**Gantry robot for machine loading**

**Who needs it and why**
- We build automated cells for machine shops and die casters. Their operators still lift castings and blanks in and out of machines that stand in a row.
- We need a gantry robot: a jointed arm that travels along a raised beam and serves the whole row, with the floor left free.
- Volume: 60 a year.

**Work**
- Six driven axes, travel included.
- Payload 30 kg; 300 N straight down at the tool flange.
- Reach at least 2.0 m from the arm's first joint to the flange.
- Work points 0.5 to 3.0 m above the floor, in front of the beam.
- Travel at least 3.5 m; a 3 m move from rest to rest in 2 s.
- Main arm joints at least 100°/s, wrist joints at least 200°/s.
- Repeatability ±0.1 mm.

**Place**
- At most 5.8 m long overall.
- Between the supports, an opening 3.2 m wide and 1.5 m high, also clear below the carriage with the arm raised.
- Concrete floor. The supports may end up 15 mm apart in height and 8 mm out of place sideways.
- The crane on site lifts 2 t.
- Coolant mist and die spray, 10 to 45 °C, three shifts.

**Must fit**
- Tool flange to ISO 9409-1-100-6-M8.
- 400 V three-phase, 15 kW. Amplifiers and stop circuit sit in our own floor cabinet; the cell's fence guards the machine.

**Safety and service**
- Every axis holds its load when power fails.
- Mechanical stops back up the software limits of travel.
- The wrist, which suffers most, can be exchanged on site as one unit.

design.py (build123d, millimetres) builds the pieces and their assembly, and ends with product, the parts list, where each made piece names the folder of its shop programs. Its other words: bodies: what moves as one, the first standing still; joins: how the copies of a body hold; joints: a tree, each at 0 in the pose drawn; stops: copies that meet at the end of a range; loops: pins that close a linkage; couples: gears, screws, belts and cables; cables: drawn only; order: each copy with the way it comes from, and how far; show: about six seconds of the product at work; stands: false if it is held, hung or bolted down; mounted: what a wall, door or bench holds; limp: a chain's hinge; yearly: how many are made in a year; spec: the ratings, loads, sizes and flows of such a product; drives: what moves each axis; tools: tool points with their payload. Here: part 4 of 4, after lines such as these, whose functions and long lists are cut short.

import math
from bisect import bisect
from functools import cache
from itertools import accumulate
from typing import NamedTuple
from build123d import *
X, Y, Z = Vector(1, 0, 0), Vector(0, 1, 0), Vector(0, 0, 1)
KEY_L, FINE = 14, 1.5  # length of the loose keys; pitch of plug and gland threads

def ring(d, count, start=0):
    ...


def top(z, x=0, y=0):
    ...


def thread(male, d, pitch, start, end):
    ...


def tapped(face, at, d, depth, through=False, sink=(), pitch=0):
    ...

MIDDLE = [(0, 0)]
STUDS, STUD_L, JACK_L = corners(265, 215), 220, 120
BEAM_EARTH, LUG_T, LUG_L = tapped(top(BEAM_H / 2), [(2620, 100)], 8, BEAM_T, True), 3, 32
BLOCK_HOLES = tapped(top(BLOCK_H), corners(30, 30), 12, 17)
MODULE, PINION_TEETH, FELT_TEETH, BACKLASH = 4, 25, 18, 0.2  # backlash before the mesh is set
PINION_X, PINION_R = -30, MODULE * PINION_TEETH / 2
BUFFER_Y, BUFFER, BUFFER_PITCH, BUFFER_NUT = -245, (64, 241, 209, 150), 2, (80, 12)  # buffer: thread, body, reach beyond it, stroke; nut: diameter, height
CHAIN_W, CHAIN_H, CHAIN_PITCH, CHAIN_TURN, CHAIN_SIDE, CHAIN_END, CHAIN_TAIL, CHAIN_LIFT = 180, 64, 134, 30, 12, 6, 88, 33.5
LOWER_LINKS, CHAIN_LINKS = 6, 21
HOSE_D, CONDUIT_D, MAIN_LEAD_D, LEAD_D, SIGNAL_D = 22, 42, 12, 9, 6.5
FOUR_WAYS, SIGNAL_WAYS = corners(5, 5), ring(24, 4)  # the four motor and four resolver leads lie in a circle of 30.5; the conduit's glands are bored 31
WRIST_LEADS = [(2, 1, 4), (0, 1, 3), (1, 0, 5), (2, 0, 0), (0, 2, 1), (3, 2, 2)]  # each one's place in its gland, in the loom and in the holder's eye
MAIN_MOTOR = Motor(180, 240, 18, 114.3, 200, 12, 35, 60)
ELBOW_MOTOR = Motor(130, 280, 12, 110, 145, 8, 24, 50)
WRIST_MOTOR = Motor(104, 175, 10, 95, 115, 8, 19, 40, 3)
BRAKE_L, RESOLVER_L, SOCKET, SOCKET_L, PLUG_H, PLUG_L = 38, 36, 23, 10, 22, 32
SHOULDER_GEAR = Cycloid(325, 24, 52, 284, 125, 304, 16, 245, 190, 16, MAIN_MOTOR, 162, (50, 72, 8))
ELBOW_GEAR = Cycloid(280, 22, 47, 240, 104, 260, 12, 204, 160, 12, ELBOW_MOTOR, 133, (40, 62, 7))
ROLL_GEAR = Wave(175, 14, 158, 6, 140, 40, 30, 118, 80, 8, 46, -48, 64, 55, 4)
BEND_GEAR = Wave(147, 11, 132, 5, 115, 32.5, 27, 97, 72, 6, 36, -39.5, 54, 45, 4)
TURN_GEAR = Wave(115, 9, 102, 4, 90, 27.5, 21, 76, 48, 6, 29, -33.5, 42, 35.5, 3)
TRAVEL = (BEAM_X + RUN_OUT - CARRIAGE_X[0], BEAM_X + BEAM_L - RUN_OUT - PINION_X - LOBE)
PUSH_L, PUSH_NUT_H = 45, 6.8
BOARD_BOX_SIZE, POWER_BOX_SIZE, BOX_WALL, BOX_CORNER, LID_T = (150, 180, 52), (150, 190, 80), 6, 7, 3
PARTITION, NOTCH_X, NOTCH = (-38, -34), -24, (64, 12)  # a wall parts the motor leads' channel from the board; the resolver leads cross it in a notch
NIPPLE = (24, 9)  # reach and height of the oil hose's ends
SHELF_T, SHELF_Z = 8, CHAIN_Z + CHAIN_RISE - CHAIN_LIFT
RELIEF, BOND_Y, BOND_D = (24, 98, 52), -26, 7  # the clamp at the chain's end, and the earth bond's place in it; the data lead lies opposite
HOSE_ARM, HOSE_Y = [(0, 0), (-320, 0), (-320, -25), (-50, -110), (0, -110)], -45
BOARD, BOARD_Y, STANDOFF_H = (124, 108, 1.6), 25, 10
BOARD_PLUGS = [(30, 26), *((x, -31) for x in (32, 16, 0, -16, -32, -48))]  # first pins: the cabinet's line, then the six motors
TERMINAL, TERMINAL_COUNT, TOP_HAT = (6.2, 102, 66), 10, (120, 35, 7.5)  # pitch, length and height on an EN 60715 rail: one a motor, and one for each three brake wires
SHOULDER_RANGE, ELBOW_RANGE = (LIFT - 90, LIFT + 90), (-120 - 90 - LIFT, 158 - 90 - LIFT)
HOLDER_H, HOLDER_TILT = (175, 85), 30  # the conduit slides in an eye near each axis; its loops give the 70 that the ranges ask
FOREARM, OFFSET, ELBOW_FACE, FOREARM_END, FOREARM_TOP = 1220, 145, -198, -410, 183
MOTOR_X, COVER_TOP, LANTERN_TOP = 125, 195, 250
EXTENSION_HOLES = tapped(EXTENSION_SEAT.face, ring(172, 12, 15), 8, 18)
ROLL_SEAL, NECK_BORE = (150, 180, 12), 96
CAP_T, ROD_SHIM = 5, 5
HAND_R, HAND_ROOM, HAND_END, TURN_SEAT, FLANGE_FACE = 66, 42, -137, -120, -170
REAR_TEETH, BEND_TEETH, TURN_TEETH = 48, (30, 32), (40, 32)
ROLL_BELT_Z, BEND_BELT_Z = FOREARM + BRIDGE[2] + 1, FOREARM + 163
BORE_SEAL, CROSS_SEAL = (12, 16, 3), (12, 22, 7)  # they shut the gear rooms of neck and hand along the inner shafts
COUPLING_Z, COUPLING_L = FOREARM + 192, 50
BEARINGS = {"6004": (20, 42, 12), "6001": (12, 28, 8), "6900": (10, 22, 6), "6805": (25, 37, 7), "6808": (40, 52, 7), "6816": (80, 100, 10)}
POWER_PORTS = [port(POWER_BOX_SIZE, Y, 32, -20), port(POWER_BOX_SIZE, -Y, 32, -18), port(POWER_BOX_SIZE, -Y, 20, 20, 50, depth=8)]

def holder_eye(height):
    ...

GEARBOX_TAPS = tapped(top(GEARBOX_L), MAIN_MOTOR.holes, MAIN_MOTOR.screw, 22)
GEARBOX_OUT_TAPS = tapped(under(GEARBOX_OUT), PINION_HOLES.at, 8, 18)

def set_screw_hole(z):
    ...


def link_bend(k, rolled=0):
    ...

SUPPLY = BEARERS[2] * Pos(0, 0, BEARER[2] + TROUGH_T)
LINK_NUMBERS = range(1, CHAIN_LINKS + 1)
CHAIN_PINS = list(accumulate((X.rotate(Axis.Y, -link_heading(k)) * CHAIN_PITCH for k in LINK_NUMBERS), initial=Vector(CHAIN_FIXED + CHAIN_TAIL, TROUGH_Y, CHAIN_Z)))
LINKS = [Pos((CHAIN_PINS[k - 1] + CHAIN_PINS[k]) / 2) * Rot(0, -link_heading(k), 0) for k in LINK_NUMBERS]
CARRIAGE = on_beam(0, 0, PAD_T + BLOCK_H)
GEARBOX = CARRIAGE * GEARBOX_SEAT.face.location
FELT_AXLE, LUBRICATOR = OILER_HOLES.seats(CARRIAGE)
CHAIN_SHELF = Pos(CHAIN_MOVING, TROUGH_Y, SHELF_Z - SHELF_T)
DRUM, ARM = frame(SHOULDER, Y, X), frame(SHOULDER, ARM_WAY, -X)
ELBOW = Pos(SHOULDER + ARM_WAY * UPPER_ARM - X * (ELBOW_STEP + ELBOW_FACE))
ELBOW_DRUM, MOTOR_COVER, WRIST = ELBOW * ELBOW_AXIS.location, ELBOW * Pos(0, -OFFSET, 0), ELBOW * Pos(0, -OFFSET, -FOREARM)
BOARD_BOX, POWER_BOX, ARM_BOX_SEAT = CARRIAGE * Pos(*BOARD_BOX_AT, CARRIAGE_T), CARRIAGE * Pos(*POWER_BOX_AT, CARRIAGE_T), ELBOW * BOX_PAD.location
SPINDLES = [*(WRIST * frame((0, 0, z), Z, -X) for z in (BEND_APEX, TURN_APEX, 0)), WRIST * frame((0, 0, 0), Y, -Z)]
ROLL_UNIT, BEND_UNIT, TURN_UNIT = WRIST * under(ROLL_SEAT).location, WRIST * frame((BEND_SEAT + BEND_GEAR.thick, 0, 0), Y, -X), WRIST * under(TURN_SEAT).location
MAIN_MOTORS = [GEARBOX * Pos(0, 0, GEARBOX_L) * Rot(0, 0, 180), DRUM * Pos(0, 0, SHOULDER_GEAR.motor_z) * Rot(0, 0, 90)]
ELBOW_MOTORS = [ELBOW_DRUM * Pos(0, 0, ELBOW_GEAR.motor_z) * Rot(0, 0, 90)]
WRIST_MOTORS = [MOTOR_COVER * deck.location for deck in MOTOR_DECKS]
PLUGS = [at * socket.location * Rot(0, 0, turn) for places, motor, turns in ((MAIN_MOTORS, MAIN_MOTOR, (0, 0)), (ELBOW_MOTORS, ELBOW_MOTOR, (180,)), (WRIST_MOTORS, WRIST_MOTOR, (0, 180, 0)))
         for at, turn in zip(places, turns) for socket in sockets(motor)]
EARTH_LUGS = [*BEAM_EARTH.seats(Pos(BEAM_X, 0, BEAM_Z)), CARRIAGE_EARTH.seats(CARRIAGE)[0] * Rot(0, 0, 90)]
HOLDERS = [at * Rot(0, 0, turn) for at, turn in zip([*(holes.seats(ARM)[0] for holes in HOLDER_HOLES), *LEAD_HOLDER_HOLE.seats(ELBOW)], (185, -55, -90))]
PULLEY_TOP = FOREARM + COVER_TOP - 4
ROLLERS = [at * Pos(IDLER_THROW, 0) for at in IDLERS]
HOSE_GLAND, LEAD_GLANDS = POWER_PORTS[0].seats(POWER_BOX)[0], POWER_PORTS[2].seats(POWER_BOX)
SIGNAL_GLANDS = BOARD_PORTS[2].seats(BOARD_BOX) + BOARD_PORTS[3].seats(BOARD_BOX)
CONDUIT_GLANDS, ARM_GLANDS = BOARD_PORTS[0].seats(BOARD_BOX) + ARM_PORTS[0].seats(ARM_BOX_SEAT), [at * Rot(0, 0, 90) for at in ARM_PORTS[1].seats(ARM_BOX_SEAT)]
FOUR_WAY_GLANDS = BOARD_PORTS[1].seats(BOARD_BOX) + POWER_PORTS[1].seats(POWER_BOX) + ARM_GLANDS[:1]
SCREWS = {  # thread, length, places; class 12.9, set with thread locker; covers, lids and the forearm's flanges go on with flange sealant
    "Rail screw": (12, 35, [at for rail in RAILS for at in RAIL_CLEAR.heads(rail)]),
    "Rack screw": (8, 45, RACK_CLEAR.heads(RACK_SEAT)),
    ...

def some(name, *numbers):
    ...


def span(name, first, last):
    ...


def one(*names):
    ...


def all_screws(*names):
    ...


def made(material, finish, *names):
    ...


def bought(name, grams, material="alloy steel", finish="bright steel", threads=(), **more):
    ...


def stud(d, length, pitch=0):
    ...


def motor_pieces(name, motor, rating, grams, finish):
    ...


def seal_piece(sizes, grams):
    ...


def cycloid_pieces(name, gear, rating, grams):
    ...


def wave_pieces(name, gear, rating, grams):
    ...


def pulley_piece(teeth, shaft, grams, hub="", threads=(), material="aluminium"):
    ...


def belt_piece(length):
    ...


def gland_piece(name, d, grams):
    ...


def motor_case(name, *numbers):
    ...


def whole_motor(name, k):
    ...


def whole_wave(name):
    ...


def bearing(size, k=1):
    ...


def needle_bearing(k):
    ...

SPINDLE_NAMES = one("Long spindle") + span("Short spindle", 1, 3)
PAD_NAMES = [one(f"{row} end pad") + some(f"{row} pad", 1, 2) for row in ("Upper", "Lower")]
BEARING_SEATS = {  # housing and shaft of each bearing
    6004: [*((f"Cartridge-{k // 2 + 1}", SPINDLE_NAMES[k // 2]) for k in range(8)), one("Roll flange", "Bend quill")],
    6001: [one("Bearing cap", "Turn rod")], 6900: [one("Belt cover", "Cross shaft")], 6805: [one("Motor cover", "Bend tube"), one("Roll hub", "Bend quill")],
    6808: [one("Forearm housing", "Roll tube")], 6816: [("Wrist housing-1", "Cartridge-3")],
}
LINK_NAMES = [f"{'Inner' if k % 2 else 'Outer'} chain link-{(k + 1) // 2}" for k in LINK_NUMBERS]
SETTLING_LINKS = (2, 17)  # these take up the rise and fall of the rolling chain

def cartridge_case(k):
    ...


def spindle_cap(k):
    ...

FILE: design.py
def cartridge_spindle(k):
    return [*spindle_cap(k), SPINDLE_NAMES[k - 1], f"Mitre gear-{k}", f"Gear shim-{k}", f"Circlip-{k}"] + some("Bearing 6004 inner", 2 * k - 1, 2 * k) + some("Low key", 2 * k - 1, 2 * k)


def put(copies, way=None, travel=100):
    step = {"put": [copies] if isinstance(copies, str) else copies}
    return step if way is None else {**step, "from": list(way), "travel": travel}


def guide(copies, *moves):
    return {**put(copies), "path": [list(move) for move in moves]}


def fasten(name, first=1, last=None, travel=0):
    d, length, places = SCREWS[name]
    return put(span(name, first, last or len(places)), Plane(places[first - 1]).z_dir, travel or length + 10)


def group(name, *steps):
    return {"group": name, "steps": list(steps)}


def fitted(name, way, travel, *steps):
    return [group(name, *steps), put("@" + name, way, travel)]


def column_steps(k):
    return fitted(f"column {k}", Z, 100, put(f"Foot plate-{k}"), put(f"Column half-{2 * k - 1}", Z), put(f"Column half-{2 * k}", Y), put(f"Head plate-{k}", Z),
                  *[put(copy, -Z) for copy in span("Gusset", 4 * k - 3, 4 * k)])


def cartridge_steps(k):
    axis = Plane(SPINDLES[k - 1])
    out, side = axis.z_dir, axis.x_dir
    return [*fitted(f"cartridge {k}", out, 130, put(SPINDLE_NAMES[k - 1]), *[put(cap, -out) for cap in spindle_cap(k) or ["Bore seal-2"]], put(f"Low key-{2 * k - 1}", side), put(f"Mitre gear-{k}", out, 110), put(f"Gear shim-{k}", out),
                    *fitted(f"sleeve {k}", out, 100, put(f"Cartridge-{k}"), put(bearing(6004, 2 * k - 1), -out), put(bearing(6004, 2 * k), out)),
                    put(f"Circlip-{k}", out), put(f"Low key-{2 * k}", side)), fasten("Cartridge screw", 6 * k - 5, 6 * k)]


def reducer_steps(name, *dowels):
    return [put(f"{name} input seal-1", X, 200), *fitted(f"{name} reducer".lower(), -X, 200, put(one(f"{name} reducer case", f"{name} reducer output")), put(f"{name} output seal-1", -X), put(f"{name} O-ring-1", X), put(some("Hub dowel", *dowels), -X)),
            fasten(f"{name} case screw")]


def stop_steps(first, last):
    return [fasten("Stop screw", first, last), put(span("Stop buffer", first, last), -X)]


def plug_steps(way, *numbers):
    return [put(some(name, *numbers), way, 150) for name in ("Plug sealing ring", "Oil plug")]


def motor_steps(name, motor, gear, k, way):
    return [*fitted(f"{name} motor".lower(), way, 280, put(motor), put(gear, -way), put(f"Screw sealing ring-{k}", -way, 120), fasten("Input gear screw", k, k, 120)), fasten(f"{name} motor screw", travel=300)]


def hinge(name, on, at, axis, limits=None, moves=None):
    joint = {"name": name, "type": "hinge", "on": on, "moves": moves or name, "at": list(at.position), "axis": list(axis)}
    return {**joint, "range": list(limits)} if limits else joint


def couple(follows, drive, follower, driver, **how):
    return {"follows": follows, "drive": drive, "between": [follower, driver], **how}


def servo(joint, motor, k, rated, peak, speed, **more):
    return {"joint": joint, "by": [f"{motor} stator-{k}", f"{motor} rotor-{k}"], "rated": rated, "peak": peak, "speed": speed, "brake": True, **more}


def via(body, place, point, way):
    """A cable's point and heading, given in the coordinates of a place."""
    at = (place * Pos(*point)).position
    return [body, list(at), list(((place * Pos(Vector(point) + Vector(way))).position - at).normalized())]


def cable(d, *points, finish="black rubber"):
    return {"d": d, "finish": finish, "through": list(points)}


def out_of(body, gland, at=(0, 0), mouth=30, depth=BOX_WALL):
    return [via(body, gland, (*at, -depth), Z), via(body, gland, (*at, mouth), Z)]


def through_arm_box(signal, way):
    """A motor or resolver lead runs unbroken from the conduit to its gland."""
    x, y = (SIGNAL_WAYS if signal else FOUR_WAYS)[way]
    return [via("forearm", CONDUIT_GLANDS[1], (x, y, z), -Z) for z in (8, -BOX_WALL)] + out_of("forearm", ARM_GLANDS[signal], FOUR_WAYS[way])


def to_board(k):
    x, y = BOARD_PLUGS[k]
    return via("carriage", BOARD_BOX, (x, BOARD_Y + y + 7, BOX_WALL + STANDOFF_H + BOARD[2] + 1), -Z)


def from_conduit(at):
    return [via("carriage", CONDUIT_GLANDS[0], (*at, z), -Z) for z in (8, -BOX_WALL)]


def board_lead(k):
    """A resolver lead of the arm, from the conduit through the notch to plug k."""
    return cable(SIGNAL_D, *from_conduit(SIGNAL_WAYS[(k + 2) % 4]), via("carriage", BOARD_BOX, (BOARD_PLUGS[k][0], PARTITION[0], BOARD_BOX_SIZE[2] - NOTCH[1] / 2), Y), to_board(k))


def terminal(x, side, z=0, way=Y):
    """At the upper (side 1) or lower end of the terminals."""
    return via("carriage", POWER_BOX, (x, side * TERMINAL[1] / 2, POWER_PORTS[0].face.origin.Z + z), way)


def arm_feed(x, y):
    """A motor lead of the arm, from the conduit along the channel to its terminals."""
    return cable(LEAD_D, *from_conduit((x, -y)), *out_of("carriage", FOUR_WAY_GLANDS[0], (x, y)), *into("carriage", FOUR_WAY_GLANDS[1], (-x, y)), terminal(POWER_PORTS[1].at[0][0] - x, -1, y))


def into(body, gland, at=(0, 0), mouth=30):
    return [via(body, gland, (*at, mouth), -Z), via(body, gland, (*at, -BOX_WALL), -Z)]


def to_plug(body, k):
    return via(body, PLUGS[k], (PLUG_L, 0, PLUG_H), -X)


def through_holder(body, k, way=X, at=(0, 0)):
    return via(body, HOLDERS[k] * holder_eye(HOLDER_H[k > 0]), (0, *at), way)


def along_chain(y):
    return [via("frame", SUPPLY, (30, y, CHAIN_LIFT), X), *[via(f"chain {k}", at, (0, y, 0), X) for k, at in zip(LINK_NUMBERS, LINKS)], via("carriage", CHAIN_SHELF, (-RELIEF[0], y, SHELF_T + CHAIN_LIFT), -X)]


def wrist_lead(k, way, row, eye):
    """Power (even k) or feedback lead of a wrist motor: behind the elbow motor, through the holder on the drum and between the motors."""
    x, z = (-MOTOR_X if k < 2 else MOTOR_X) / 2, (ELBOW.inverse() * PLUGS[6 + k]).position.Z
    lane = (122 - 12 * (k % 2), 95 + 12 * row)
    return cable((LEAD_D, SIGNAL_D)[k % 2], *through_arm_box(k % 2, way), via("forearm", ELBOW, (lane[0] + 10, lane[1] - 55, -170), (0, 0.5, 1)),
                 via("forearm", ELBOW, (*lane, 0), Z), via("forearm", ELBOW, (lane[0] - 35, lane[1] - 5, 140), (-0.5, -0.3, 1)), through_holder("forearm", 2, at=ring(24, 6)[eye]),
                 via("forearm", ELBOW, (x, 45 - OFFSET, z - 30), (0, -1, 0.8)), via("forearm", ELBOW, (x, -43.5 - OFFSET, z), -Y), to_plug("forearm", 6 + k))


def tour(*stations):
    """Moves through stations (links rolled, the arm's five angles, seconds); the chain rolls on by one link a step."""
    for start, (*end, seconds) in zip(stations, stations[1:]):
        steps = max(abs(end[0] - start[0]), 1)
        for step in range(1, steps + 1):
            rolled, *angles = (a + (b - a) * step / steps for a, b in zip(start, end))
            chain = {f"chain {k}": link_bend(k, rolled) - link_bend(k) for k in LINK_NUMBERS if k not in SETTLING_LINKS}
            arm = dict(zip(("shoulder", "elbow", "roll", "bend", "turn"), angles))
            yield {"move": {"travel": 2 * CHAIN_PITCH * rolled, **arm, **chain}, "seconds": seconds / steps, "steady": steps > 1}


GREY, ORANGE, BLACK, EARTH = "#7d7e80 paint", "#f2842f paint", "black paint", "#b5c48a plastic"
GUIDE = "profile rail and carriage 45, standard, 5080 long with two carriages, 77.6 kN"
PLANETARY = "planetary gearbox with flange output, size 140, 5 to 1, 400 N m"
NEEDLES = "drawn cup needle bearing HK1210, 12 x 16 x 10"
IDLER = "belt tension roller 36 x 17 with two sealed ball bearings, on an eccentric of 3"
FELT = "felt lubrication pinion module 4, 18 teeth, on its axle"

product = {
    "name": "Side-mounted six-axis gantry robot",
    "yearly": 60,
    "pieces": {
        **made("mild steel S235", GREY, "Foot plate", "Column half", "Head plate", "Gusset", "Saddle plate", "Saddle bar", "Diaphragm", "Striker", "Trough bearer", "Trough"),
        **made("structural steel S355", GREY, "Beam", "Upper pad", "Lower pad", "Upper end pad", "Lower end pad", "End plate"),
        **made("mild steel S235", ORANGE, "Post foot", "Post", "Chain shelf", "Hose arm", "Push block"),
        # The foundry delivers the castings solution-treated and aged to T6: 165 MPa proof stress.
        **made("aluminium A356", ORANGE, "Shoulder housing", "Upper arm", "Forearm housing", "Motor cover", "Wrist housing", "Belt cover", "Reducer cover", "Hand"),
        **made("aluminium 6061-T6", ORANGE, "Carriage plate", "Extension", "Roll housing", "Bearing cap"),
        **made("aluminium 6061-T6", BLACK, "Board box", "Arm box"),
        **made("aluminium 6061-T6", "light grey paint", "Power box"),
        **made("aluminium 5052-H32", BLACK, "Board box lid", "Arm box lid"),
        **made("aluminium 5052-H32", "light grey paint", "Power box lid"),
        **made("steel C45", ORANGE, "Roll flange"),
        **made("steel C45", "bright steel", "Cartridge", "Bend hub", "Turn hub"),
        **made("structural steel S355", "bright steel", "Roll hub", "Roll tube", "Bend tube", "Bend quill"),
        **made("alloy steel 42CrMo4", "bright steel", "Short spindle", "Long spindle", "Cross shaft"),
        **made("alloy steel 42CrMo4", "blackened steel", "Tool flange"),
        **made("hardened shaft steel", "ground steel", "Turn rod"),
        **made("rubber NBR", "light grey rubber", "Bend buffer"),
        **made("FR4", "green plastic", "Resolver board"),
        **{name: {"bought": f"ISO4762 M{d}x{length}", "finish": "blackened steel"} for name, (d, length, _) in SCREWS.items()},
        **{f"Bearing {size} {part}": {"bought": f"BEARING {size}"} for size in ("6004", "6001", "6900", "6805") for part in ("outer", "inner")},
        **{f"Bearing {size} {part}": bought("thin section bearing {} x {} x {}, radial, sealed".format(*BEARINGS[size]), grams, "bearing steel") for size, grams in (("6808", 16), ("6816", 75)) for part in ("outer", "inner")},
        "Needle bearing cup": bought(NEEDLES, 2.53, "case-hardened sheet steel"),
        "Needle bearing needles": bought(NEEDLES, 2.07, "bearing steel 100Cr6 needles in a steel cage"),
        "Floor anchor": bought("resin floor anchor M20 with nut and washer", 270, "steel", "blackened steel"),
        "Jack screw": {"bought": f"ISO4017 M20x{JACK_L}", "finish": "blackened steel"},
        "Stud": {"bought": f"ROD M24x{STUD_L}"},
        "Stud nut": {"bought": "ISO4032 M24"},
        "Stud washer": bought("extra large washer 26 x 85 x 6, ISO 7094", 242, "steel", "zinc steel"),
        "Jack nut": {"bought": "ISO4032 M20"},
        "Set screw": {"bought": "ISO4026 M5x8"},
        **{name: {"bought": "ISO2338 12x30"} for name in ("Foot dowel", "Block dowel", "Hub dowel")},
        "Wrist dowel": {"bought": "ISO2338 8x20"},
        "Shoulder hub washer": {"bought": "ISO7089 M16", "finish": "blackened steel"},
        "Elbow hub washer": {"bought": "ISO7089 M12", "finish": "blackened steel"},
        "Cover dowel": {"bought": "ISO2338 5x16"},
        "Low key": bought("parallel key DIN 6885-3 A 5 x 3 x 14", 1.5, "steel C45"),
        "Rod key": bought("parallel key DIN 6885 A 4 x 4 x 14", 1.6, "steel C45"),
        "Cross key": bought("parallel key DIN 6885 A 3 x 3 x 14", 0.9, "steel C45"),
        "Circlip": bought("shaft circlip DIN 471 20 x 1.2", 1.3, "spring steel", "blackened steel", flexible=True),
        "Roll circlip": bought("shaft circlip DIN 471 40 x 1.75", 6, "spring steel", "blackened steel", flexible=True),
        "Bore circlip": bought("bore circlip DIN 472 42 x 1.75", 5.4, "spring steel", "blackened steel", flexible=True),
        "Hub circlip": bought("bore circlip DIN 472 37 x 1.5", 3.7, "spring steel", "blackened steel", flexible=True),
        "Cap circlip": bought("bore circlip DIN 472 28 x 1.2", 1.8, "spring steel", "blackened steel", flexible=True),
        "Rod circlip": bought("shaft circlip DIN 471 12 x 1", 0.5, "spring steel", "blackened steel", flexible=True),
        "Gear shim": bought("shim ring 20 x 27 x 1", 2, "steel"),
        "Rod shim": bought(f"shim ring 12 x 17 x {ROD_SHIM}, ground to suit", 4.5, "steel"),
        "Rail": bought(GUIDE, 52900, "bearing steel", "ground steel"),
        "Guide block": bought(GUIDE, 2790, "bearing steel", "ground steel", BLOCK_HOLES.threads()),
        "Rack": bought("hardened and ground rack module 4, 39 x 39, a matched set of 344 teeth", 45200, "steel C45", "dark grey steel"),
        "Pinion": bought("flange pinion module 4, 25 teeth, case-hardened, flanks ground to quality 5", 2150, "case-hardening steel 16MnCr5", "ground steel"),
        "Push screw": {"bought": f"ISO4017 M8x{PUSH_L}", "finish": "blackened steel"},
        "Push nut": {"bought": "ISO4032 M8"},
        "Travel buffer": bought("hydraulic safety shock absorber M64x2, stroke 150, 5 kJ a hit, for 3.2 m/s", 5100, "steel", "blackened steel", stud(*BUFFER[:2], BUFFER_PITCH)),
        "Buffer nut": bought("slotted locknut M64x2, 80 x 12", 170, "steel", "blackened steel", [thread(False, BUFFER[0], BUFFER_PITCH, (0, 0, 0), (0, 0, BUFFER_NUT[1]))]),
        "Stop buffer": bought("polyurethane buffer ring 56 x 30 x 16, 90 Shore A", 34, "polyurethane", "black rubber"),
        **{name: bought("energy chain 180 x 64, radius 250", 390, "PA6-GF30", "#2b2c2e plastic") for name in ("Inner chain link", "Outer chain link")},
        **{f"{hand} chain bracket": bought(f"pivoting end bracket for energy chain, {hand.lower()}", 75, "PA6-GF30", "#2b2c2e plastic") for hand in ("Left", "Right")},
        "Chain cable clamp": bought("strain relief clamp for cables of 22, 7 and 6.5 mm", 140, "PA6-GF30", "#2b2c2e plastic"),
        "Supply socket": bought("heavy-duty connector socket size 24B in its surface housing, 690 V 40 A, modular inserts, keyed", 600, "aluminium", "light grey paint"),
        "Travel gearbox": bought(PLANETARY, 10500, finish=BLACK, threads=GEARBOX_TAPS.threads()),
        "Travel gearbox output": bought(PLANETARY, 5500, threads=GEARBOX_OUT_TAPS.threads()),
        "Travel gearbox input": bought(PLANETARY, 1600),
        "Felt pinion": bought(FELT, 60, "felt", "#d9d2bd felt"),
        "Felt pinion axle": bought(FELT, 110, "steel", threads=stud(10, 14)),
        "Lubricator": bought("automatic lubricator 120 ml, stud M10", 220, "PC", "light grey plastic", stud(10, 14)),
        **motor_pieces("Main motor", MAIN_MOTOR, "8.8 kW 24 N m 3500 rpm", (15500, 7000, 3500, 1000), BLACK),
        **motor_pieces("Elbow motor", ELBOW_MOTOR, "4.5 kW 12 N m 3600 rpm", (9000, 3600, 1800, 600), BLACK),
        **motor_pieces("Wrist motor", WRIST_MOTOR, "1.3 kW 3.5 N m 3600 rpm", (3300, 1400, 900, 400), "#4b4d52 paint"),
        "Motor plug": bought("angled M23 motor plug, keyed, 630 V 30 A", 90, "zinc", "nickel", [thread(False, SOCKET, 1, (0, 0, 0), (0, 0, SOCKET_L))]),
        **cycloid_pieces("Shoulder", SHOULDER_GEAR, "size 320, 171 to 1, 3136 N m", (11000, 32500, 700)),
        **cycloid_pieces("Elbow", ELBOW_GEAR, "size 160, 129 to 1, 1568 N m", (7000, 18900, 480)),
        **wave_pieces("Roll", ROLL_GEAR, "size 40, 80 to 1, 206 N m", (5200, 1860, 340)),
        **wave_pieces("Bend", BEND_GEAR, "high-torque size 32, 80 to 1, 153 N m", (3000, 1130, 230)),
        **wave_pieces("Turn", TURN_GEAR, "high-torque size 25, 80 to 1, 82 N m", (1450, 510, 140)),
        "Roll seal": seal_piece(ROLL_SEAL, 150),
        "Cross seal": seal_piece(CROSS_SEAL, 4),
        "Bore seal": bought("single-lip sealing ring G 12 x 16 x 3", 0.7, "rubber NBR", "black rubber"),
        "Idler eccentric": bought(IDLER, 48, "steel"),
        "Idler roller": bought(IDLER, 70, "steel"),
        "Idler spacer": bought("steel spacer 18 x 6.6 x 24", 41, "steel"),
        "Roll motor pulley": pulley_piece(REAR_TEETH, 19, 260, ", long hub", set_screw_hole(PULLEY_TOP - ROLL_BELT_Z - 5).threads()),
        "Bend motor pulley": pulley_piece(REAR_TEETH, 19, 215, ", short hub", set_screw_hole(PULLEY_TOP - BEND_BELT_Z - 5).threads()),
        "Roll tube pulley": pulley_piece(REAR_TEETH, 40, 145),
        "Bend tube pulley": pulley_piece(REAR_TEETH, 25, 185),
        "Bend drive pulley": pulley_piece(BEND_TEETH[0], 20, 85, ", long hub"),
        "Bend driven pulley": pulley_piece(BEND_TEETH[1], 12, 240, material="steel"),
        "Turn drive pulley": pulley_piece(TURN_TEETH[0], 20, 125),
        "Turn driven pulley": pulley_piece(TURN_TEETH[1], 20, 75),
        "Motor belt": belt_piece(490),
        "Bend belt": belt_piece(660),
        "Turn belt": belt_piece(505),
        "Coupling": bought("rigid sleeve coupling, keyed bores 19 and 12", 300, "steel", threads=set_screw_hole(COUPLING_L - 5).threads()),
        "Mitre gear": bought("hardened and ground Zerol mitre gear module 2, 26 teeth, bore 20, keyway 5 wide cut to order", 140),
        "Rod mitre gear": bought("hardened and ground Zerol mitre gear module 2, 26 teeth, bore 12, keyway 4 wide", 165),
        "Oil plug": bought("screw plug DIN 908 M16x1.5", 22, "steel", "blackened steel", stud(16, 12, FINE)),
        "Plug sealing ring": bought("copper ring 16 x 20 x 1.5, DIN 7603", 1.4, "copper", "copper"),
        "Screw sealing ring": bought("copper ring 8 x 12 x 1, DIN 7603", 0.5, "copper", "copper"),
        "Spindle cap": bought("rubber end cap for a 13 bore", 1, "rubber NBR", "black rubber"),
        "Keeper washer": bought("large washer 4.3 x 12 x 1, ISO 7093", 0.8, "steel"),
        "Earth lug": bought("tubular cable lug 16 mm2 for M8", 12, "copper", "nickel"),
        **{f"{name} cable holder": bought(f"swivel holder for 42 mm conduit, on a {height} mm steel stem M16", grams, "steel", "black plastic", stud(16, 24)) for name, height, grams in zip(("Long", "Short"), HOLDER_H, (450, 270))},
        "Inspection plug": bought("screw plug DIN 908 M24x1.5", 50, "steel", "blackened steel", stud(24, 12, FINE)),
        "Hose gland": gland_piece("cable gland M32 for 22 mm", 32, 35),
        "Lead gland": gland_piece("cable gland M20 for 12 mm", 20, 12),
        "Signal gland": gland_piece("cable gland M16 for 6.5 mm", 16, 8),
        "Four way signal gland": gland_piece("cable gland M32 for four leads of 6.5 mm", 32, 40),
        "Conduit gland": gland_piece("conduit gland M36 for 42 mm conduit", 36, 55),
        "Four way gland": gland_piece("cable gland M32 for four leads of 9 mm", 32, 40),
        "Standoff": bought("hexagon standoff M3 x 10, male-female", 2, "brass", "brass", stud(3, 5) + tapped(top(STANDOFF_H), MIDDLE, 3, 6).threads()),
        "Power terminals": bought("top-hat rail with 10 three-level spring terminals, each with an earth foot, 800 V 41 A", 420, "PA6", "light grey plastic"),
    },
    "bodies": {
        "frame": [],
        "carriage": [*one("Carriage plate", "Shoulder housing", "Travel gearbox", "Felt pinion axle", "Lubricator", "Post foot", "Post", "Chain shelf", "Chain cable clamp", "Hose arm", "Board box", "Board box lid", "Resolver board",
                          "Power box", "Power box lid", "Power terminals", "Conduit gland", "Hose gland", "Push block", "Push screw", "Push nut", "Shoulder reducer case", "Shoulder output seal", "Shoulder input seal"),
                     *span("Guide block", 1, 4), *span("Standoff", 1, 4), *some("Lead gland", 1, 2), *span("Signal gland", 1, 3), *some("Four way gland", 1, 2), *some("Striker", 1, 2), *span("Block dowel", 1, 4),
                     *motor_case("Main motor", 1, 2), *span("Motor plug", 1, 4),
                     *some("Stop screw", 1, 2), *some("Stop buffer", 1, 2), *some("Oil plug", 1, 2), *some("Plug sealing ring", 1, 2), *some("Foot dowel", 1, 2),
                     "Shoulder O-ring-1", "Earth lug-2", "Earth screw-2", "Left chain bracket-2", "Right chain bracket-2",
                     *all_screws("Shelf screw", "Clamp screw", "Block screw", "Foot screw", "Gearbox screw", "Striker screw", "Push block screw", "Terminal rail screw",
                                 "Travel motor screw", "Shoulder motor screw", "Shoulder case screw", "Post screw", "Box screw", "Board screw", "Lid screw")],
        "pinion": one("Pinion", "Travel gearbox output") + all_screws("Pinion screw"),
        "felt pinion": one("Felt pinion"),
        "travel rotor": one("Main motor rotor", "Travel gearbox input", "Input gear screw", "Screw sealing ring"),
        "shoulder rotor": ["Main motor rotor-2", "Shoulder input gear-1", "Input gear screw-2", "Screw sealing ring-2"],
        "upper arm": one("Upper arm", "Shoulder reducer output", "Elbow reducer output", "Long cable holder", "Short cable holder") + all_screws("Shoulder hub screw", "Elbow hub screw")
                     + span("Hub dowel", 1, 4) + span("Shoulder hub washer", 1, 12) + span("Elbow hub washer", 1, 12),
        "forearm": [*one("Forearm housing", "Inspection plug", "Elbow reducer case", "Elbow output seal", "Elbow input seal", "Arm box", "Arm box lid", "Four way signal gland", "Motor cover", "Extension", "Roll housing",
                         "Roll seal", "Roll reducer housing", "Bearing 6805 outer", "Bearing 6808 outer"),
                    *motor_case("Elbow motor", 1), *motor_case("Wrist motor", 1, 2, 3), *span("Motor plug", 5, 12), "Stop screw-3", "Stop buffer-3", "Conduit gland-2", "Short cable holder-2", "Elbow O-ring-1",
                    *some("Oil plug", 3, 4), *some("Plug sealing ring", 3, 4), "Four way gland-3", *some("Motor belt", 1, 2),
                    *all_screws("Arm box screw", "Arm lid screw", "Elbow case screw", "Elbow motor screw", "Wrist motor screw", "Motor cover screw", "Extension screw", "Roll housing screw", "Roll reducer screw")],
        "elbow rotor": ["Elbow motor rotor-1", "Elbow input gear-1", "Input gear screw-3", "Screw sealing ring-3"],
        "roll rotor": one("Wrist motor rotor", "Roll motor pulley", "Set screw"),
        "roll shaft": [*one("Roll tube", "Roll hub", "Roll reducer input", "Roll tube pulley", "Roll circlip", "Hub circlip", "Bearing 6808 inner"), "Bearing 6805 outer-2", "Low key-12", *all_screws("Roll hub screw")],
        "bend rotor": ["Wrist motor rotor-2", "Bend motor pulley-1", "Set screw-2"],
        "wrist": [*one("Wrist housing", "Roll flange", "Roll reducer output", "Bearing cap", "Belt cover", "Reducer cover", "Bend reducer housing", "Bend belt", "Turn belt", "Bore circlip", "Cap circlip", "Bend buffer", "Idler spacer",
                       "Bearing 6001 outer", "Bearing 6900 outer", "Bearing 6816 outer"), "Bearing 6004 outer-9", *some("Oil plug", 5, 6), *some("Plug sealing ring", 5, 6),
                  *some("Wrist dowel", 1, 2), *some("Idler eccentric", 1, 2), *some("Keeper washer", 1, 2), *some("Cover dowel", 1, 2), *cartridge_case(1), *cartridge_case(2),
                  *all_screws("Roll flange screw", "Neck screw", "Keeper screw", "Bend idler screw", "Turn idler screw", "Cap screw", "Bend reducer screw", "Belt cover screw", "Reducer cover screw")],
        "bend shaft": [*one("Bend tube", "Bend quill", "Bend tube pulley", "Bore seal", "Bearing 6805 inner"), *needle_bearing(1), *needle_bearing(2), "Bearing 6805 inner-2", "Bearing 6004 inner-9", "Mitre gear-5", "Gear shim-5", "Circlip-8", *span("Low key", 9, 11)],
        "bend spindle": cartridge_spindle(1) + ["Bend drive pulley-1", "Circlip-5"],
        "cross shaft": one("Cross shaft", "Bend driven pulley", "Bend hub", "Bend reducer input", "Bearing 6900 inner") + ["Cross key-1", "Rod key-3"] + all_screws("Bend hub screw"),
        "turn rod": [*one("Turn rod", "Coupling", "Rod mitre gear", "Rod shim", "Bearing 6001 inner"), "Wrist motor rotor-3", "Set screw-3", *some("Rod key", 1, 2), *some("Rod circlip", 1, 2)],
        "turn spindle": cartridge_spindle(2) + ["Turn drive pulley-1", "Circlip-6"],
        "hand": one("Hand", "Bend reducer output", "Turn reducer housing", "Bearing 6816 inner", "Cross seal") + some("Wrist dowel", 3, 4) + some("Oil plug", 7, 8) + some("Plug sealing ring", 7, 8)
                + cartridge_case(3) + cartridge_case(4) + all_screws("Hand screw", "Turn reducer screw"),
        "trunnion spindle": cartridge_spindle(3) + ["Turn driven pulley-1", "Circlip-7", "Bore seal-2"],
        "nose spindle": cartridge_spindle(4) + one("Turn hub", "Turn reducer input") + all_screws("Turn hub screw"),
        "flange": one("Tool flange", "Turn reducer output") + some("Wrist dowel", 5, 6) + all_screws("Tool flange screw"),
        "bend idler": ["Idler roller-1"],
        "turn idler": ["Idler roller-2"],
        **{f"chain {k}": [copy] for k, copy in zip(LINK_NUMBERS, LINK_NAMES)},
    },
    "joins": [
        # MAG welds
        *[[f"Column half-{2 * k - j}", f"{other}-{k}", "weld"] for k in (1, 2) for j in (0, 1) for other in ("Foot plate", "Head plate")],
        *[[f"Column half-{k}", f"Column half-{k + 1}", "weld"] for k in (1, 3)],
        *[[f"Gusset-{k + 1}", other, "weld"] for k in range(8) for other in (f"Head plate-{k // 4 + 1}", f"Column half-{(2, 1, 4, 3)[k // 2]}")],
        *[[f"Saddle bar-{k + 1}", f"Saddle plate-{k // 2 + 1}", "weld"] for k in range(4)],
        *[[copy, "Beam-1", "weld"] for copy in PAD_NAMES[0] + PAD_NAMES[1] + some("Diaphragm", 1, 2) + span("Saddle bar", 1, 4) + span("Trough bearer", 1, 6)],
        *[[*pair, "weld"] for row in PAD_NAMES for pair in zip(row, row[1:])],
        ["Post-1", "Post foot-1", "weld"], ["Chain shelf-1", "Post-1", "weld"], ["Hose arm-1", "Chain shelf-1", "weld"],
        ["Roll hub-1", "Roll tube-1", "press"], ["Bend hub-1", "Cross shaft-1", "press"], ["Bend driven pulley-1", "Cross shaft-1", "press"],
        *[[f"{name} output seal-1", f"{name} reducer case-1", "press"] for name in ("Shoulder", "Elbow")],
        ["Shoulder input seal-1", "Shoulder housing-1", "press"], ["Elbow input seal-1", "Forearm housing-1", "press"], ["Roll seal-1", "Roll housing-1", "press"],
        *[[cap, spindle, "press"] for k, spindle in enumerate(SPINDLE_NAMES, 1) for cap in spindle_cap(k)],
        *[[f"Stop buffer-{k}", f"Stop screw-{k}", "glue"] for k in (1, 2, 3)],
        ["Bend buffer-1", "Bearing cap-1", "glue"],
        ["Needle bearing cup-1", "Bend quill-1", "press"], ["Needle bearing cup-2", "Bend tube-1", "press"],
        ["Bore seal-1", "Bend quill-1", "press"], ["Bore seal-2", "Short spindle-2", "press"], ["Cross seal-1", "Hand-1", "press"],
        *[[copy, "Carriage plate-1", "press"] for copy in span("Block dowel", 1, 4)],
        *[[f"{dowel}-{2 * k + j}", f"{name} reducer output-1", "press"] for dowel, names in (("Hub dowel", ("Shoulder", "Elbow")), ("Wrist dowel", ("Roll", "Bend", "Turn"))) for k, name in enumerate(names) for j in (1, 2)],
        # The outer rings that have room behind them are a push fit and slide in their aluminium seats once warm
        *[[copy, seat, "press"] for size, pairs in BEARING_SEATS.items() for k, pair in enumerate(pairs, 1) for copy, seat in zip(bearing(size, k), pair)],
        *[[f"{name}-{k}", other, "press"] for name, other in (("Foot dowel", "Shoulder housing-1"), ("Cover dowel", "Wrist housing-1")) for k in (1, 2)],
        *[[f"Circlip-{k + 1}", shaft, "snap"] for k, shaft in enumerate([*SPINDLE_NAMES, *SPINDLE_NAMES[:3], "Bend quill-1"])],
        ["Roll circlip-1", "Roll tube-1", "snap"], ["Bore circlip-1", "Roll flange-1", "snap"], ["Hub circlip-1", "Roll hub-1", "snap"],
        ["Cap circlip-1", "Bearing cap-1", "snap"], *[[copy, "Turn rod-1", "snap"] for copy in some("Rod circlip", 1, 2)],
    ],
    "joints": [
        {"name": "travel", "type": "slide", "on": "frame", "moves": "carriage", "at": list(CARRIAGE.position), "axis": list(X), "range": list(TRAVEL)},
        hinge("shoulder", "carriage", DRUM, X, SHOULDER_RANGE, "upper arm"),
        hinge("elbow", "upper arm", ELBOW_DRUM, X, ELBOW_RANGE, "forearm"),
        hinge("roll", "forearm", ROLL_UNIT, Z, (-350, 350), "wrist"),
        hinge("bend", "wrist", WRIST, X, (-119, 119), "hand"),
        hinge("turn", "hand", TURN_UNIT, Z, (-350, 350), "flange"),
        hinge("pinion", "carriage", GEARBOX, Y), hinge("travel rotor", "carriage", MAIN_MOTORS[0], Y), hinge("felt pinion", "carriage", FELT_AXLE, Y),
        hinge("shoulder rotor", "carriage", MAIN_MOTORS[1], X), hinge("elbow rotor", "forearm", ELBOW_MOTORS[0], X),
        hinge("roll shaft", "forearm", ROLL_UNIT, Z), hinge("roll rotor", "forearm", WRIST_MOTORS[0], Z),
        hinge("cross shaft", "wrist", BEND_UNIT, X), hinge("bend spindle", "wrist", SPINDLES[0], X), hinge("bend shaft", "wrist", SPINDLES[0], Z), hinge("bend rotor", "forearm", WRIST_MOTORS[1], Z),
        hinge("nose spindle", "hand", WRIST, Z), hinge("trunnion spindle", "hand", WRIST, X), hinge("turn spindle", "wrist", SPINDLES[1], X), hinge("turn rod", "wrist", SPINDLES[1], Z),
        hinge("bend idler", "wrist", ROLLERS[0], X), hinge("turn idler", "wrist", ROLLERS[1], X),
        *[{**hinge(f"chain {k}", f"chain {k - 1}" if k > 1 else "frame", Pos(CHAIN_PINS[k - 1]), -Y, (-link_bend(k) - 0.3, CHAIN_TURN - link_bend(k) + 0.3)), "limp": True} for k in LINK_NUMBERS],
    ],
    "stops": [{"joint": "travel", "at": end, "between": [f"Striker-{k + 1}", f"Travel buffer-{k + 1}"]} for k, end in enumerate(TRAVEL)],
    # The motor belts are tensioned by sliding their motors, and the wrist's belts by their idlers' eccentrics.
    # Rolling the wrist also turns the bend and turn motors, and bending it the turn motor; each couple follows its own axis alone
    "couples": [
        couple("pinion", "travel", "Pinion-1", "Rack-1", ratio=-math.degrees(1 / PINION_R)),
        couple("travel rotor", "pinion", "Travel gearbox input-1", "Travel gearbox output-1", ratio=5, unit=True),
        couple("felt pinion", "pinion", "Felt pinion-1", "Pinion-1", ratio=-PINION_TEETH / FELT_TEETH),
        couple("shoulder rotor", "shoulder", "Shoulder input gear-1", "Shoulder reducer output-1", ratio=171, unit=True),
        couple("elbow rotor", "elbow", "Elbow input gear-1", "Elbow reducer output-1", ratio=-129, unit=True),
        couple("roll shaft", "roll", "Roll reducer input-1", "Roll reducer output-1", ratio=-80, unit=True),
        couple("roll rotor", "roll shaft", "Roll motor pulley-1", "Roll tube pulley-1", belt="Motor belt-1"),
        couple("cross shaft", "bend", "Bend reducer input-1", "Bend reducer output-1", ratio=-80, unit=True),
        couple("bend spindle", "cross shaft", "Bend drive pulley-1", "Bend driven pulley-1", belt="Bend belt-1"),
        couple("bend shaft", "bend spindle", "Mitre gear-5", "Mitre gear-1", ratio=1),
        couple("bend rotor", "bend shaft", "Bend motor pulley-1", "Bend tube pulley-1", belt="Motor belt-2"),
        couple("nose spindle", "turn", "Turn reducer input-1", "Turn reducer output-1", ratio=-80, unit=True),
        couple("trunnion spindle", "nose spindle", "Mitre gear-3", "Mitre gear-4", ratio=-1),
        couple("turn spindle", "trunnion spindle", "Turn drive pulley-1", "Turn driven pulley-1", belt="Turn belt-1"),
        couple("turn rod", "turn spindle", "Rod mitre gear-1", "Mitre gear-2", ratio=-1),
        couple("bend idler", "cross shaft", "Idler roller-1", "Bend driven pulley-1", belt="Bend belt-1", crossed=True),
        couple("turn idler", "trunnion spindle", "Idler roller-2", "Turn driven pulley-1", belt="Turn belt-1", crossed=True),
    ],
    # Each axis is zeroed by pins in its reamed seats. At full speed the motors run at 3060, 3420, 3570, 3470, 3480 and 3440 rpm.
    "drives": [
        servo("travel", "Main motor", 1, 2200, 5500, 3200),
        servo("shoulder", "Main motor", 2, 3100, 7000, 120),
        servo("elbow", "Elbow motor", 1, 1230, 3100, 166),
        servo("roll", "Wrist motor", 1, 190, 510, 260),
        servo("bend", "Wrist motor", 2, 153, 395, 245, **{"with": "roll"}),
        servo("turn", "Wrist motor", 3, 82, 178, 322, **{"with": "roll"}),  # and with bend
    ],
    "tools": [{"on": "Tool flange-1", "at": list((WRIST * Pos(0, 0, FLANGE_FACE)).position), "payload_kg": 30}],
    "loops": [{"between": [f"chain {CHAIN_LINKS}", "carriage"], "at": list(CHAIN_PINS[-1]), "axis": list(Y)}],

    # The cabinet (400 V three-phase, 32 A) is left out; its leads end at the supply socket in the trough.
    # Rails: 560 V DC link to six amplifiers (travel and shoulder 15 A, 38 A peak; elbow 8 A, 20 A; roll, bend and turn 2.6 A, 8 A);
    # at 1.6 N m an ampere the main motors induce 330 V at full speed, of the 396 V that the link gives; a peak lasts a second at most;
    # each trips on overload; 24 V 6 A from the brake output to the six brakes; 24 V 0.5 A to the resolver board, which has its own fuse.
    # Motor and brake: hybrid cable in the chain, power terminals (18 phases, 12 brake wires, earths on the rail), then one screened lead to each motor.
    # Resolver and thermistor: one screened lead from each motor to J2 to J7 of the resolver board, whose 24 V and RS-485 come to J1 by the data lead in the chain.
    # Earth: from the supply socket to a screw of its own on the beam, through the chain to one on the carriage, and in each motor's lead to the arm.
    # The cell's fence guards the arm and the open rack. The stop buttons are on cabinet and pendant: two channels brake the axes, drop the brake output and take the torque off all amplifiers.
    "cables": [
        cable(HOSE_D, *along_chain(0), via("carriage", CHAIN_SHELF, (-300, HOSE_Y, 30), (-1, -0.15, -0.1)), via("carriage", CHAIN_SHELF, (-430, -150, -100), (0, -0.6, -1)), *into("carriage", HOSE_GLAND),
              terminal(POWER_PORTS[0].at[0][0], 1, way=-Y)),
        cable(SIGNAL_D, *along_chain(-BOND_Y), via("carriage", CHAIN_SHELF, (-302, HOSE_Y + 19, 30), (-1, -0.15, -0.1)), via("carriage", CHAIN_SHELF, (-443, -137, -108), (0, -0.6, -1)),
              via("carriage", HOSE_GLAND, (-45, 8, 70), (0, 0.1, -1)), *into("carriage", SIGNAL_GLANDS[2]), to_board(0)),
        cable(BOND_D, *along_chain(BOND_Y), via("carriage", CHAIN_SHELF, (-250, HOSE_Y - 20, 20), (-1, -0.1, -0.2)), via("carriage", CHAIN_SHELF, (-315, HOSE_Y - 45, -40), (0, -0.5, -1)),
              via("carriage", EARTH_LUGS[1], (340, 16, 35), (-1, -0.25, 0)), via("carriage", EARTH_LUGS[1], (110, 4, 35), -X), via("carriage", EARTH_LUGS[1], (LUG_L, 0, 5), -X), finish=EARTH),
        cable(BOND_D, via("frame", SUPPLY, (-28, 35, CHAIN_LIFT), -X), via("frame", SUPPLY, (-65, 100, 68), Y), via("frame", EARTH_LUGS[0], (LUG_L, 0, 5), -X), finish=EARTH),
        cable(6, via("carriage", LUBRICATOR, (NIPPLE[0], 0, NIPPLE[1]), X), via("carriage", FELT_AXLE, (-NIPPLE[0], 0, NIPPLE[1]), X), finish="clear"),  # oil hose
        cable(CONDUIT_D, via("carriage", CONDUIT_GLANDS[0], (0, 0, 8), Z), via("carriage", CONDUIT_GLANDS[0], (0, 0, 30), Z), via("carriage", DRUM, (175, 85, -240), (-0.5, -1, -0.15)),
              through_holder("upper arm", 0, -X), via("upper arm", ARM, (170, -8, 148), (1, 0.05, -0.2)), via("upper arm", ARM, (420, 0, 145), X),
              via("upper arm", ARM, (690, 35, 150), X), through_holder("upper arm", 1), via("forearm", ELBOW, (-365, -50, -135), (0, -0.25, -1)), via("forearm", ELBOW, (-250, -50, -250), (1, 0.3, -0.2)),
              via("forearm", CONDUIT_GLANDS[1], (0, 0, 30), -Z), via("forearm", CONDUIT_GLANDS[1], (0, 0, 8), -Z)),
        *[cable(MAIN_LEAD_D, terminal(x, -1, way=(x / 40, -1, 0)), *out_of("carriage", LEAD_GLANDS[gland], mouth=22), via("carriage", CARRIAGE, point, way), to_plug("carriage", plug)) for x, gland, point, way, plug in
          ((28, 1, (-290, 105, 150), (0.6, 0, 1), 0), (12, 0, (-290, 85, 125), (1, -0.4, 0.3), 2))],
        *[cable(SIGNAL_D, via("carriage", PLUGS[2 * k - 1], (PLUG_L, 0, PLUG_H), X), via("carriage", CARRIAGE, point, way), via("carriage", SIGNAL_GLANDS[2 - k], (0, 30, 46), -Y),
                *into("carriage", SIGNAL_GLANDS[2 - k], mouth=20), to_board(k)) for k, point, way in ((1, (-350, 140, 230), (-0.6, 0.1, -1)), (2, (-330, 90, 165), (-1, 0.5, -0.3)))],
        *[arm_feed(x, y) for x, y in FOUR_WAYS],
        *[board_lead(k) for k in range(3, 7)],
        *[cable(d, *through_arm_box(k, way), to_plug("forearm", 4 + k)) for k, d, way in ((0, LEAD_D, 3), (1, SIGNAL_D, 1))],
        *[wrist_lead(k, *places) for k, places in enumerate(WRIST_LEADS)],
    ],
    "order": [
        *column_steps(1), *column_steps(2), *[put(copy, Z) for copy in span("Floor anchor", 1, 16)], put(span("Jack screw", 1, 8), -Z, 130), put(span("Jack nut", 1, 8), Z), put(span("Stud washer", 1, 8), Z),
        *fitted("beam", Z, 300, put("Beam-1"), put("Diaphragm-1", -X), put("Diaphragm-2", X), *[put(list(pair), -Y) for pair in zip(*PAD_NAMES)], put(span("Trough bearer", 1, 6), Z),
                put(span("Saddle bar", 1, 4), -Z), put(some("Saddle plate", 1, 2), -Z), put(span("Stud", 1, 8), -Z), put(span("Stud nut", 1, 8), -Z, 220), put(span("Stud nut", 9, 16), -Z, 220)),
        put(span("Stud washer", 9, 16), -Z, 120), put(span("Stud nut", 17, 24), -Z, 120),
        put(some("Rail", 1, 2), -Y), fasten("Rail screw"), put("Rack-1", -Y), fasten("Rack screw"),
        put(some("Guide block", 2, 4), -X, 2400), put(some("Guide block", 1, 3), -X, 1800),
        put("End plate-1", -X), fasten("End plate screw", 1, 4), put("End plate-2", X), fasten("End plate screw", 5, 8),
        put("Travel buffer-1", -X, 260), put("Buffer nut-1", X, 250), put("Buffer nut-2", -X, 250),
        put("Travel buffer-2", X, 260), put("Buffer nut-3", -X, 250), put("Buffer nut-4", X, 250),
        *fitted("carriage", -Y, 200, put("Shoulder housing-1"), *reducer_steps("Shoulder", 1, 2), *stop_steps(1, 2), *plug_steps(X, 1, 2), put(some("Foot dowel", 1, 2), Y),
                put("Carriage plate-1", Y), fasten("Foot screw"), put(span("Block dowel", 1, 4), Y), put("Lubricator-1", Y), put(one("Felt pinion axle", "Felt pinion"), Y),
                put("Striker-1", -X), fasten("Striker screw", 1, 2), put("Striker-2", X), fasten("Striker screw", 3, 4), put("Push block-1", -Y), fasten("Push block screw")),
        fasten("Block screw"), *motor_steps("Shoulder", whole_motor("Main motor", 2), "Shoulder input gear-1", 2, X),
        group("travel gearbox", put(one("Travel gearbox", "Travel gearbox output")), put("Pinion-1", Y), fasten("Pinion screw")), guide("@travel gearbox", Y * -120, X * 300),
        put("Push nut-1", -Z), put("Push screw-1", -Z), fasten("Gearbox screw", travel=200),
        *motor_steps("Travel", whole_motor("Main motor", 1), "Travel gearbox input-1", 1, -Y),
        *fitted("cable bracket", -Y, 100, put("Post-1"), put("Post foot-1", Y), put("Chain shelf-1", Z), put("Hose arm-1", -Z)), fasten("Post screw"),
        *fitted("board box", -Y, 100, put("Board box-1"), put("Conduit gland-1", -X), put(["Four way gland-1", *some("Signal gland", 1, 2)], X), put("Signal gland-3", Z), put(span("Standoff", 1, 4), -Y)),
        *fitted("power box", -Y, 100, put("Power box-1"), put("Hose gland-1", Z), put(["Four way gland-2", *some("Lead gland", 1, 2)], -Z), put("Power terminals-1", -Y), fasten("Terminal rail screw")),
        fasten("Box screw"), put("Resolver board-1", -Y), fasten("Board screw"), put(one("Board box lid", "Power box lid"), -Y), fasten("Lid screw"),
        put("Upper arm-1", -X, 60), put(span("Shoulder hub washer", 1, 12), -X), fasten("Shoulder hub screw"),
        # The wrist is built, run in and exchanged as one unit with the extension, whose twelve screws are outside.
        group("wrist", put("Extension-1"), put("Roll housing-1", -Z), fasten("Roll housing screw"),
              *fitted("roll drive", -Z, 1100, put("Roll hub-1"), put("Roll tube-1", Z), put(bearing(6805, 2), -Z), put("Hub circlip-1", -Z), put(whole_wave("Roll"), -Z), fasten("Roll hub screw")),
              fasten("Roll reducer screw"), put(some("Wrist dowel", 1, 2), -Z), put("Roll seal-1", -Z),
              *fitted("neck", -Z, 500, put("Roll flange-1"), put(bearing(6004, 9), Z), put("Bore circlip-1", Z), put("Bend quill-1", Z), put(needle_bearing(1), Z), put("Bore seal-1", -Z), put("Gear shim-5", -Z), put(some("Low key", 9, 10), Y),
                      put("Mitre gear-5", -Z), put("Circlip-8", -Z), put("Wrist housing-1", -Z), fasten("Neck screw"), put(some("Cover dowel", 1, 2), -X), *plug_steps(-Y, 5, 6)),
              fasten("Roll flange screw"), *cartridge_steps(1), *cartridge_steps(2),
              *fitted("turn rod", -Z, 1550, put("Turn rod-1"), put(bearing(6001), -Z), put("Rod circlip-1", -Z), put("Bearing cap-1", -Z), put("Cap circlip-1", Z, 1400),
                      put("Rod shim-1", Z, 1400), guide("Rod key-1", Y * 10, Z * 60), put("Rod mitre gear-1", Z, 1400), put("Rod circlip-2", Z, 1400)),
              fasten("Cap screw"), put("Bend buffer-1", -Z), *fitted("hand", -Z, 200, put("Hand-1"), put("Cross seal-1", X), *plug_steps(Y, 7), *plug_steps(Z, 8)),
              *fitted("bend reducer", X, 100, put(whole_wave("Bend")), put(some("Wrist dowel", 3, 4), -X)), fasten("Bend reducer screw"), fasten("Hand screw", travel=170), *cartridge_steps(4), *cartridge_steps(3),
              put(bearing(6816), -X), put(some("Keeper washer", 1, 2), -X), fasten("Keeper screw"),
              *fitted("turn drive", -Z, 100, put(whole_wave("Turn")), put("Turn hub-1", Z), fasten("Turn hub screw"), put(some("Wrist dowel", 5, 6), -Z)), fasten("Turn reducer screw"), put("Tool flange-1", -Z), fasten("Tool flange screw"),
              put("Turn drive pulley-1", -X), put("Turn belt-1", -X), put("Turn driven pulley-1", -X), put(some("Circlip", 6, 7), -X), put(["Idler eccentric-2", "Idler roller-2"], -X), fasten("Turn idler screw"),
              *fitted("cross shaft", X, 280, put("Cross shaft-1"), put("Cross key-1", Z), put("Bend hub-1", X)), fasten("Bend hub screw"), guide("Rod key-3", Z * 10, X * -60),
              put("Bend drive pulley-1", -X), put("Circlip-5", -X), put("Bend belt-1", -X), put("Bend driven pulley-1", -X), put("Idler spacer-1", -X), put(one("Idler eccentric", "Idler roller"), -X), fasten("Bend idler screw"),
              *fitted("belt cover", -X, 100, put("Belt cover-1"), put(bearing(6900), X)), fasten("Belt cover screw"), put("Reducer cover-1", X), fasten("Reducer cover screw")),
        *fitted("forearm", X, 60, put("Forearm housing-1"), *reducer_steps("Elbow", 3, 4), *stop_steps(3, 3), *plug_steps(X, 3, 4), put("Inspection plug-1", -Y),
                put("@wrist", -Z, 700), *[fasten("Extension screw", k, k + 2) for k in range(1, len(EXTENSION_HOLES.at), 3)],
                put(bearing(6808), Z), guide("Low key-12", Y * 10, Z * 60), put("Roll tube pulley-1", Z), put("Roll circlip-1", Z), put("Motor belt-1", Z),
                *fitted("bend tube", Z, 850, put("Bend tube-1"), put(needle_bearing(2), Z, 150), put("Low key-11", Y), put("Bend tube pulley-1", Z)), put("Motor belt-2", Z), put("Rod key-2", Y),
                *fitted("motor cover", Z, 100, put("Motor cover-1"), put(bearing(6805), -Z)), fasten("Motor cover screw"),
                *[step for k, hub in enumerate(one("Roll motor pulley", "Bend motor pulley", "Coupling"), 1)
                  for step in fitted(f"wrist motor {k}", Z, 100, put(whole_motor("Wrist motor", k)), put(hub, -Z), put(f"Set screw-{k}", Y if k < 3 else -X))], fasten("Wrist motor screw"),
                *motor_steps("Elbow", whole_motor("Elbow motor", 1), "Elbow input gear-1", 3, X),
                put("Arm box-1", Y), fasten("Arm box screw"), put("Conduit gland-2", -X), put(["Four way gland-3", "Four way signal gland-1"], X), put("Arm box lid-1", Y), fasten("Arm lid screw")),
        put(span("Elbow hub washer", 1, 12), -X), fasten("Elbow hub screw"), put(one("Long cable holder", "Short cable holder"), -X, 200), put("Short cable holder-2", Z),
        put("Earth lug-1", Z), fasten("Earth screw", 1, 1), put("Earth lug-2", -Y, 450), fasten("Earth screw", 2, 2, 450),
        put("Trough-1", Z), put("Trough-2", Z), fasten("Trough screw"), put("Supply socket-1", Z),
        group("chain", put(LINK_NAMES), put(some("Left chain bracket", 1, 2), Y, 60), put(some("Right chain bracket", 1, 2), -Y, 60)),
        guide("@chain", Z * 60, Y * 400), fasten("Chain screw", travel=100), fasten("Shelf screw"), put("Chain cable clamp-1", Z), fasten("Clamp screw"),
        *[put(some("Motor plug", k + 1, k + 2), Plane(PLUGS[k]).z_dir, 20) for k in range(0, len(PLUGS), 2)],
    ],
    "show": list(tour((0, 0, 0, 0, 0, 0, 0), (-4, 20, -35, 0, 15, 90, 1.2), (-4, 42, -50, 0, 8, 90, 0.7), (-4, -15, -10, 0, 25, 90, 0.9),
                      (4, -25, -30, 90, 70, -90, 1.8), (4, 25, -85, 0, -30, 0, 1), (0, 0, 0, 0, 0, 0, 1.2))),
    "stands": False,
    "mounted": some("Foot plate", 1, 2) + span("Floor anchor", 1, 16),
    "spec": {"grams": 2450000, "volts": 400, "watts": 15000, "mates": [["Tool flange-1", "PCD 100"]], "loads": [{"on": "Tool flange-1", "newtons": 300, "way": [0, 0, -1]}]},
}
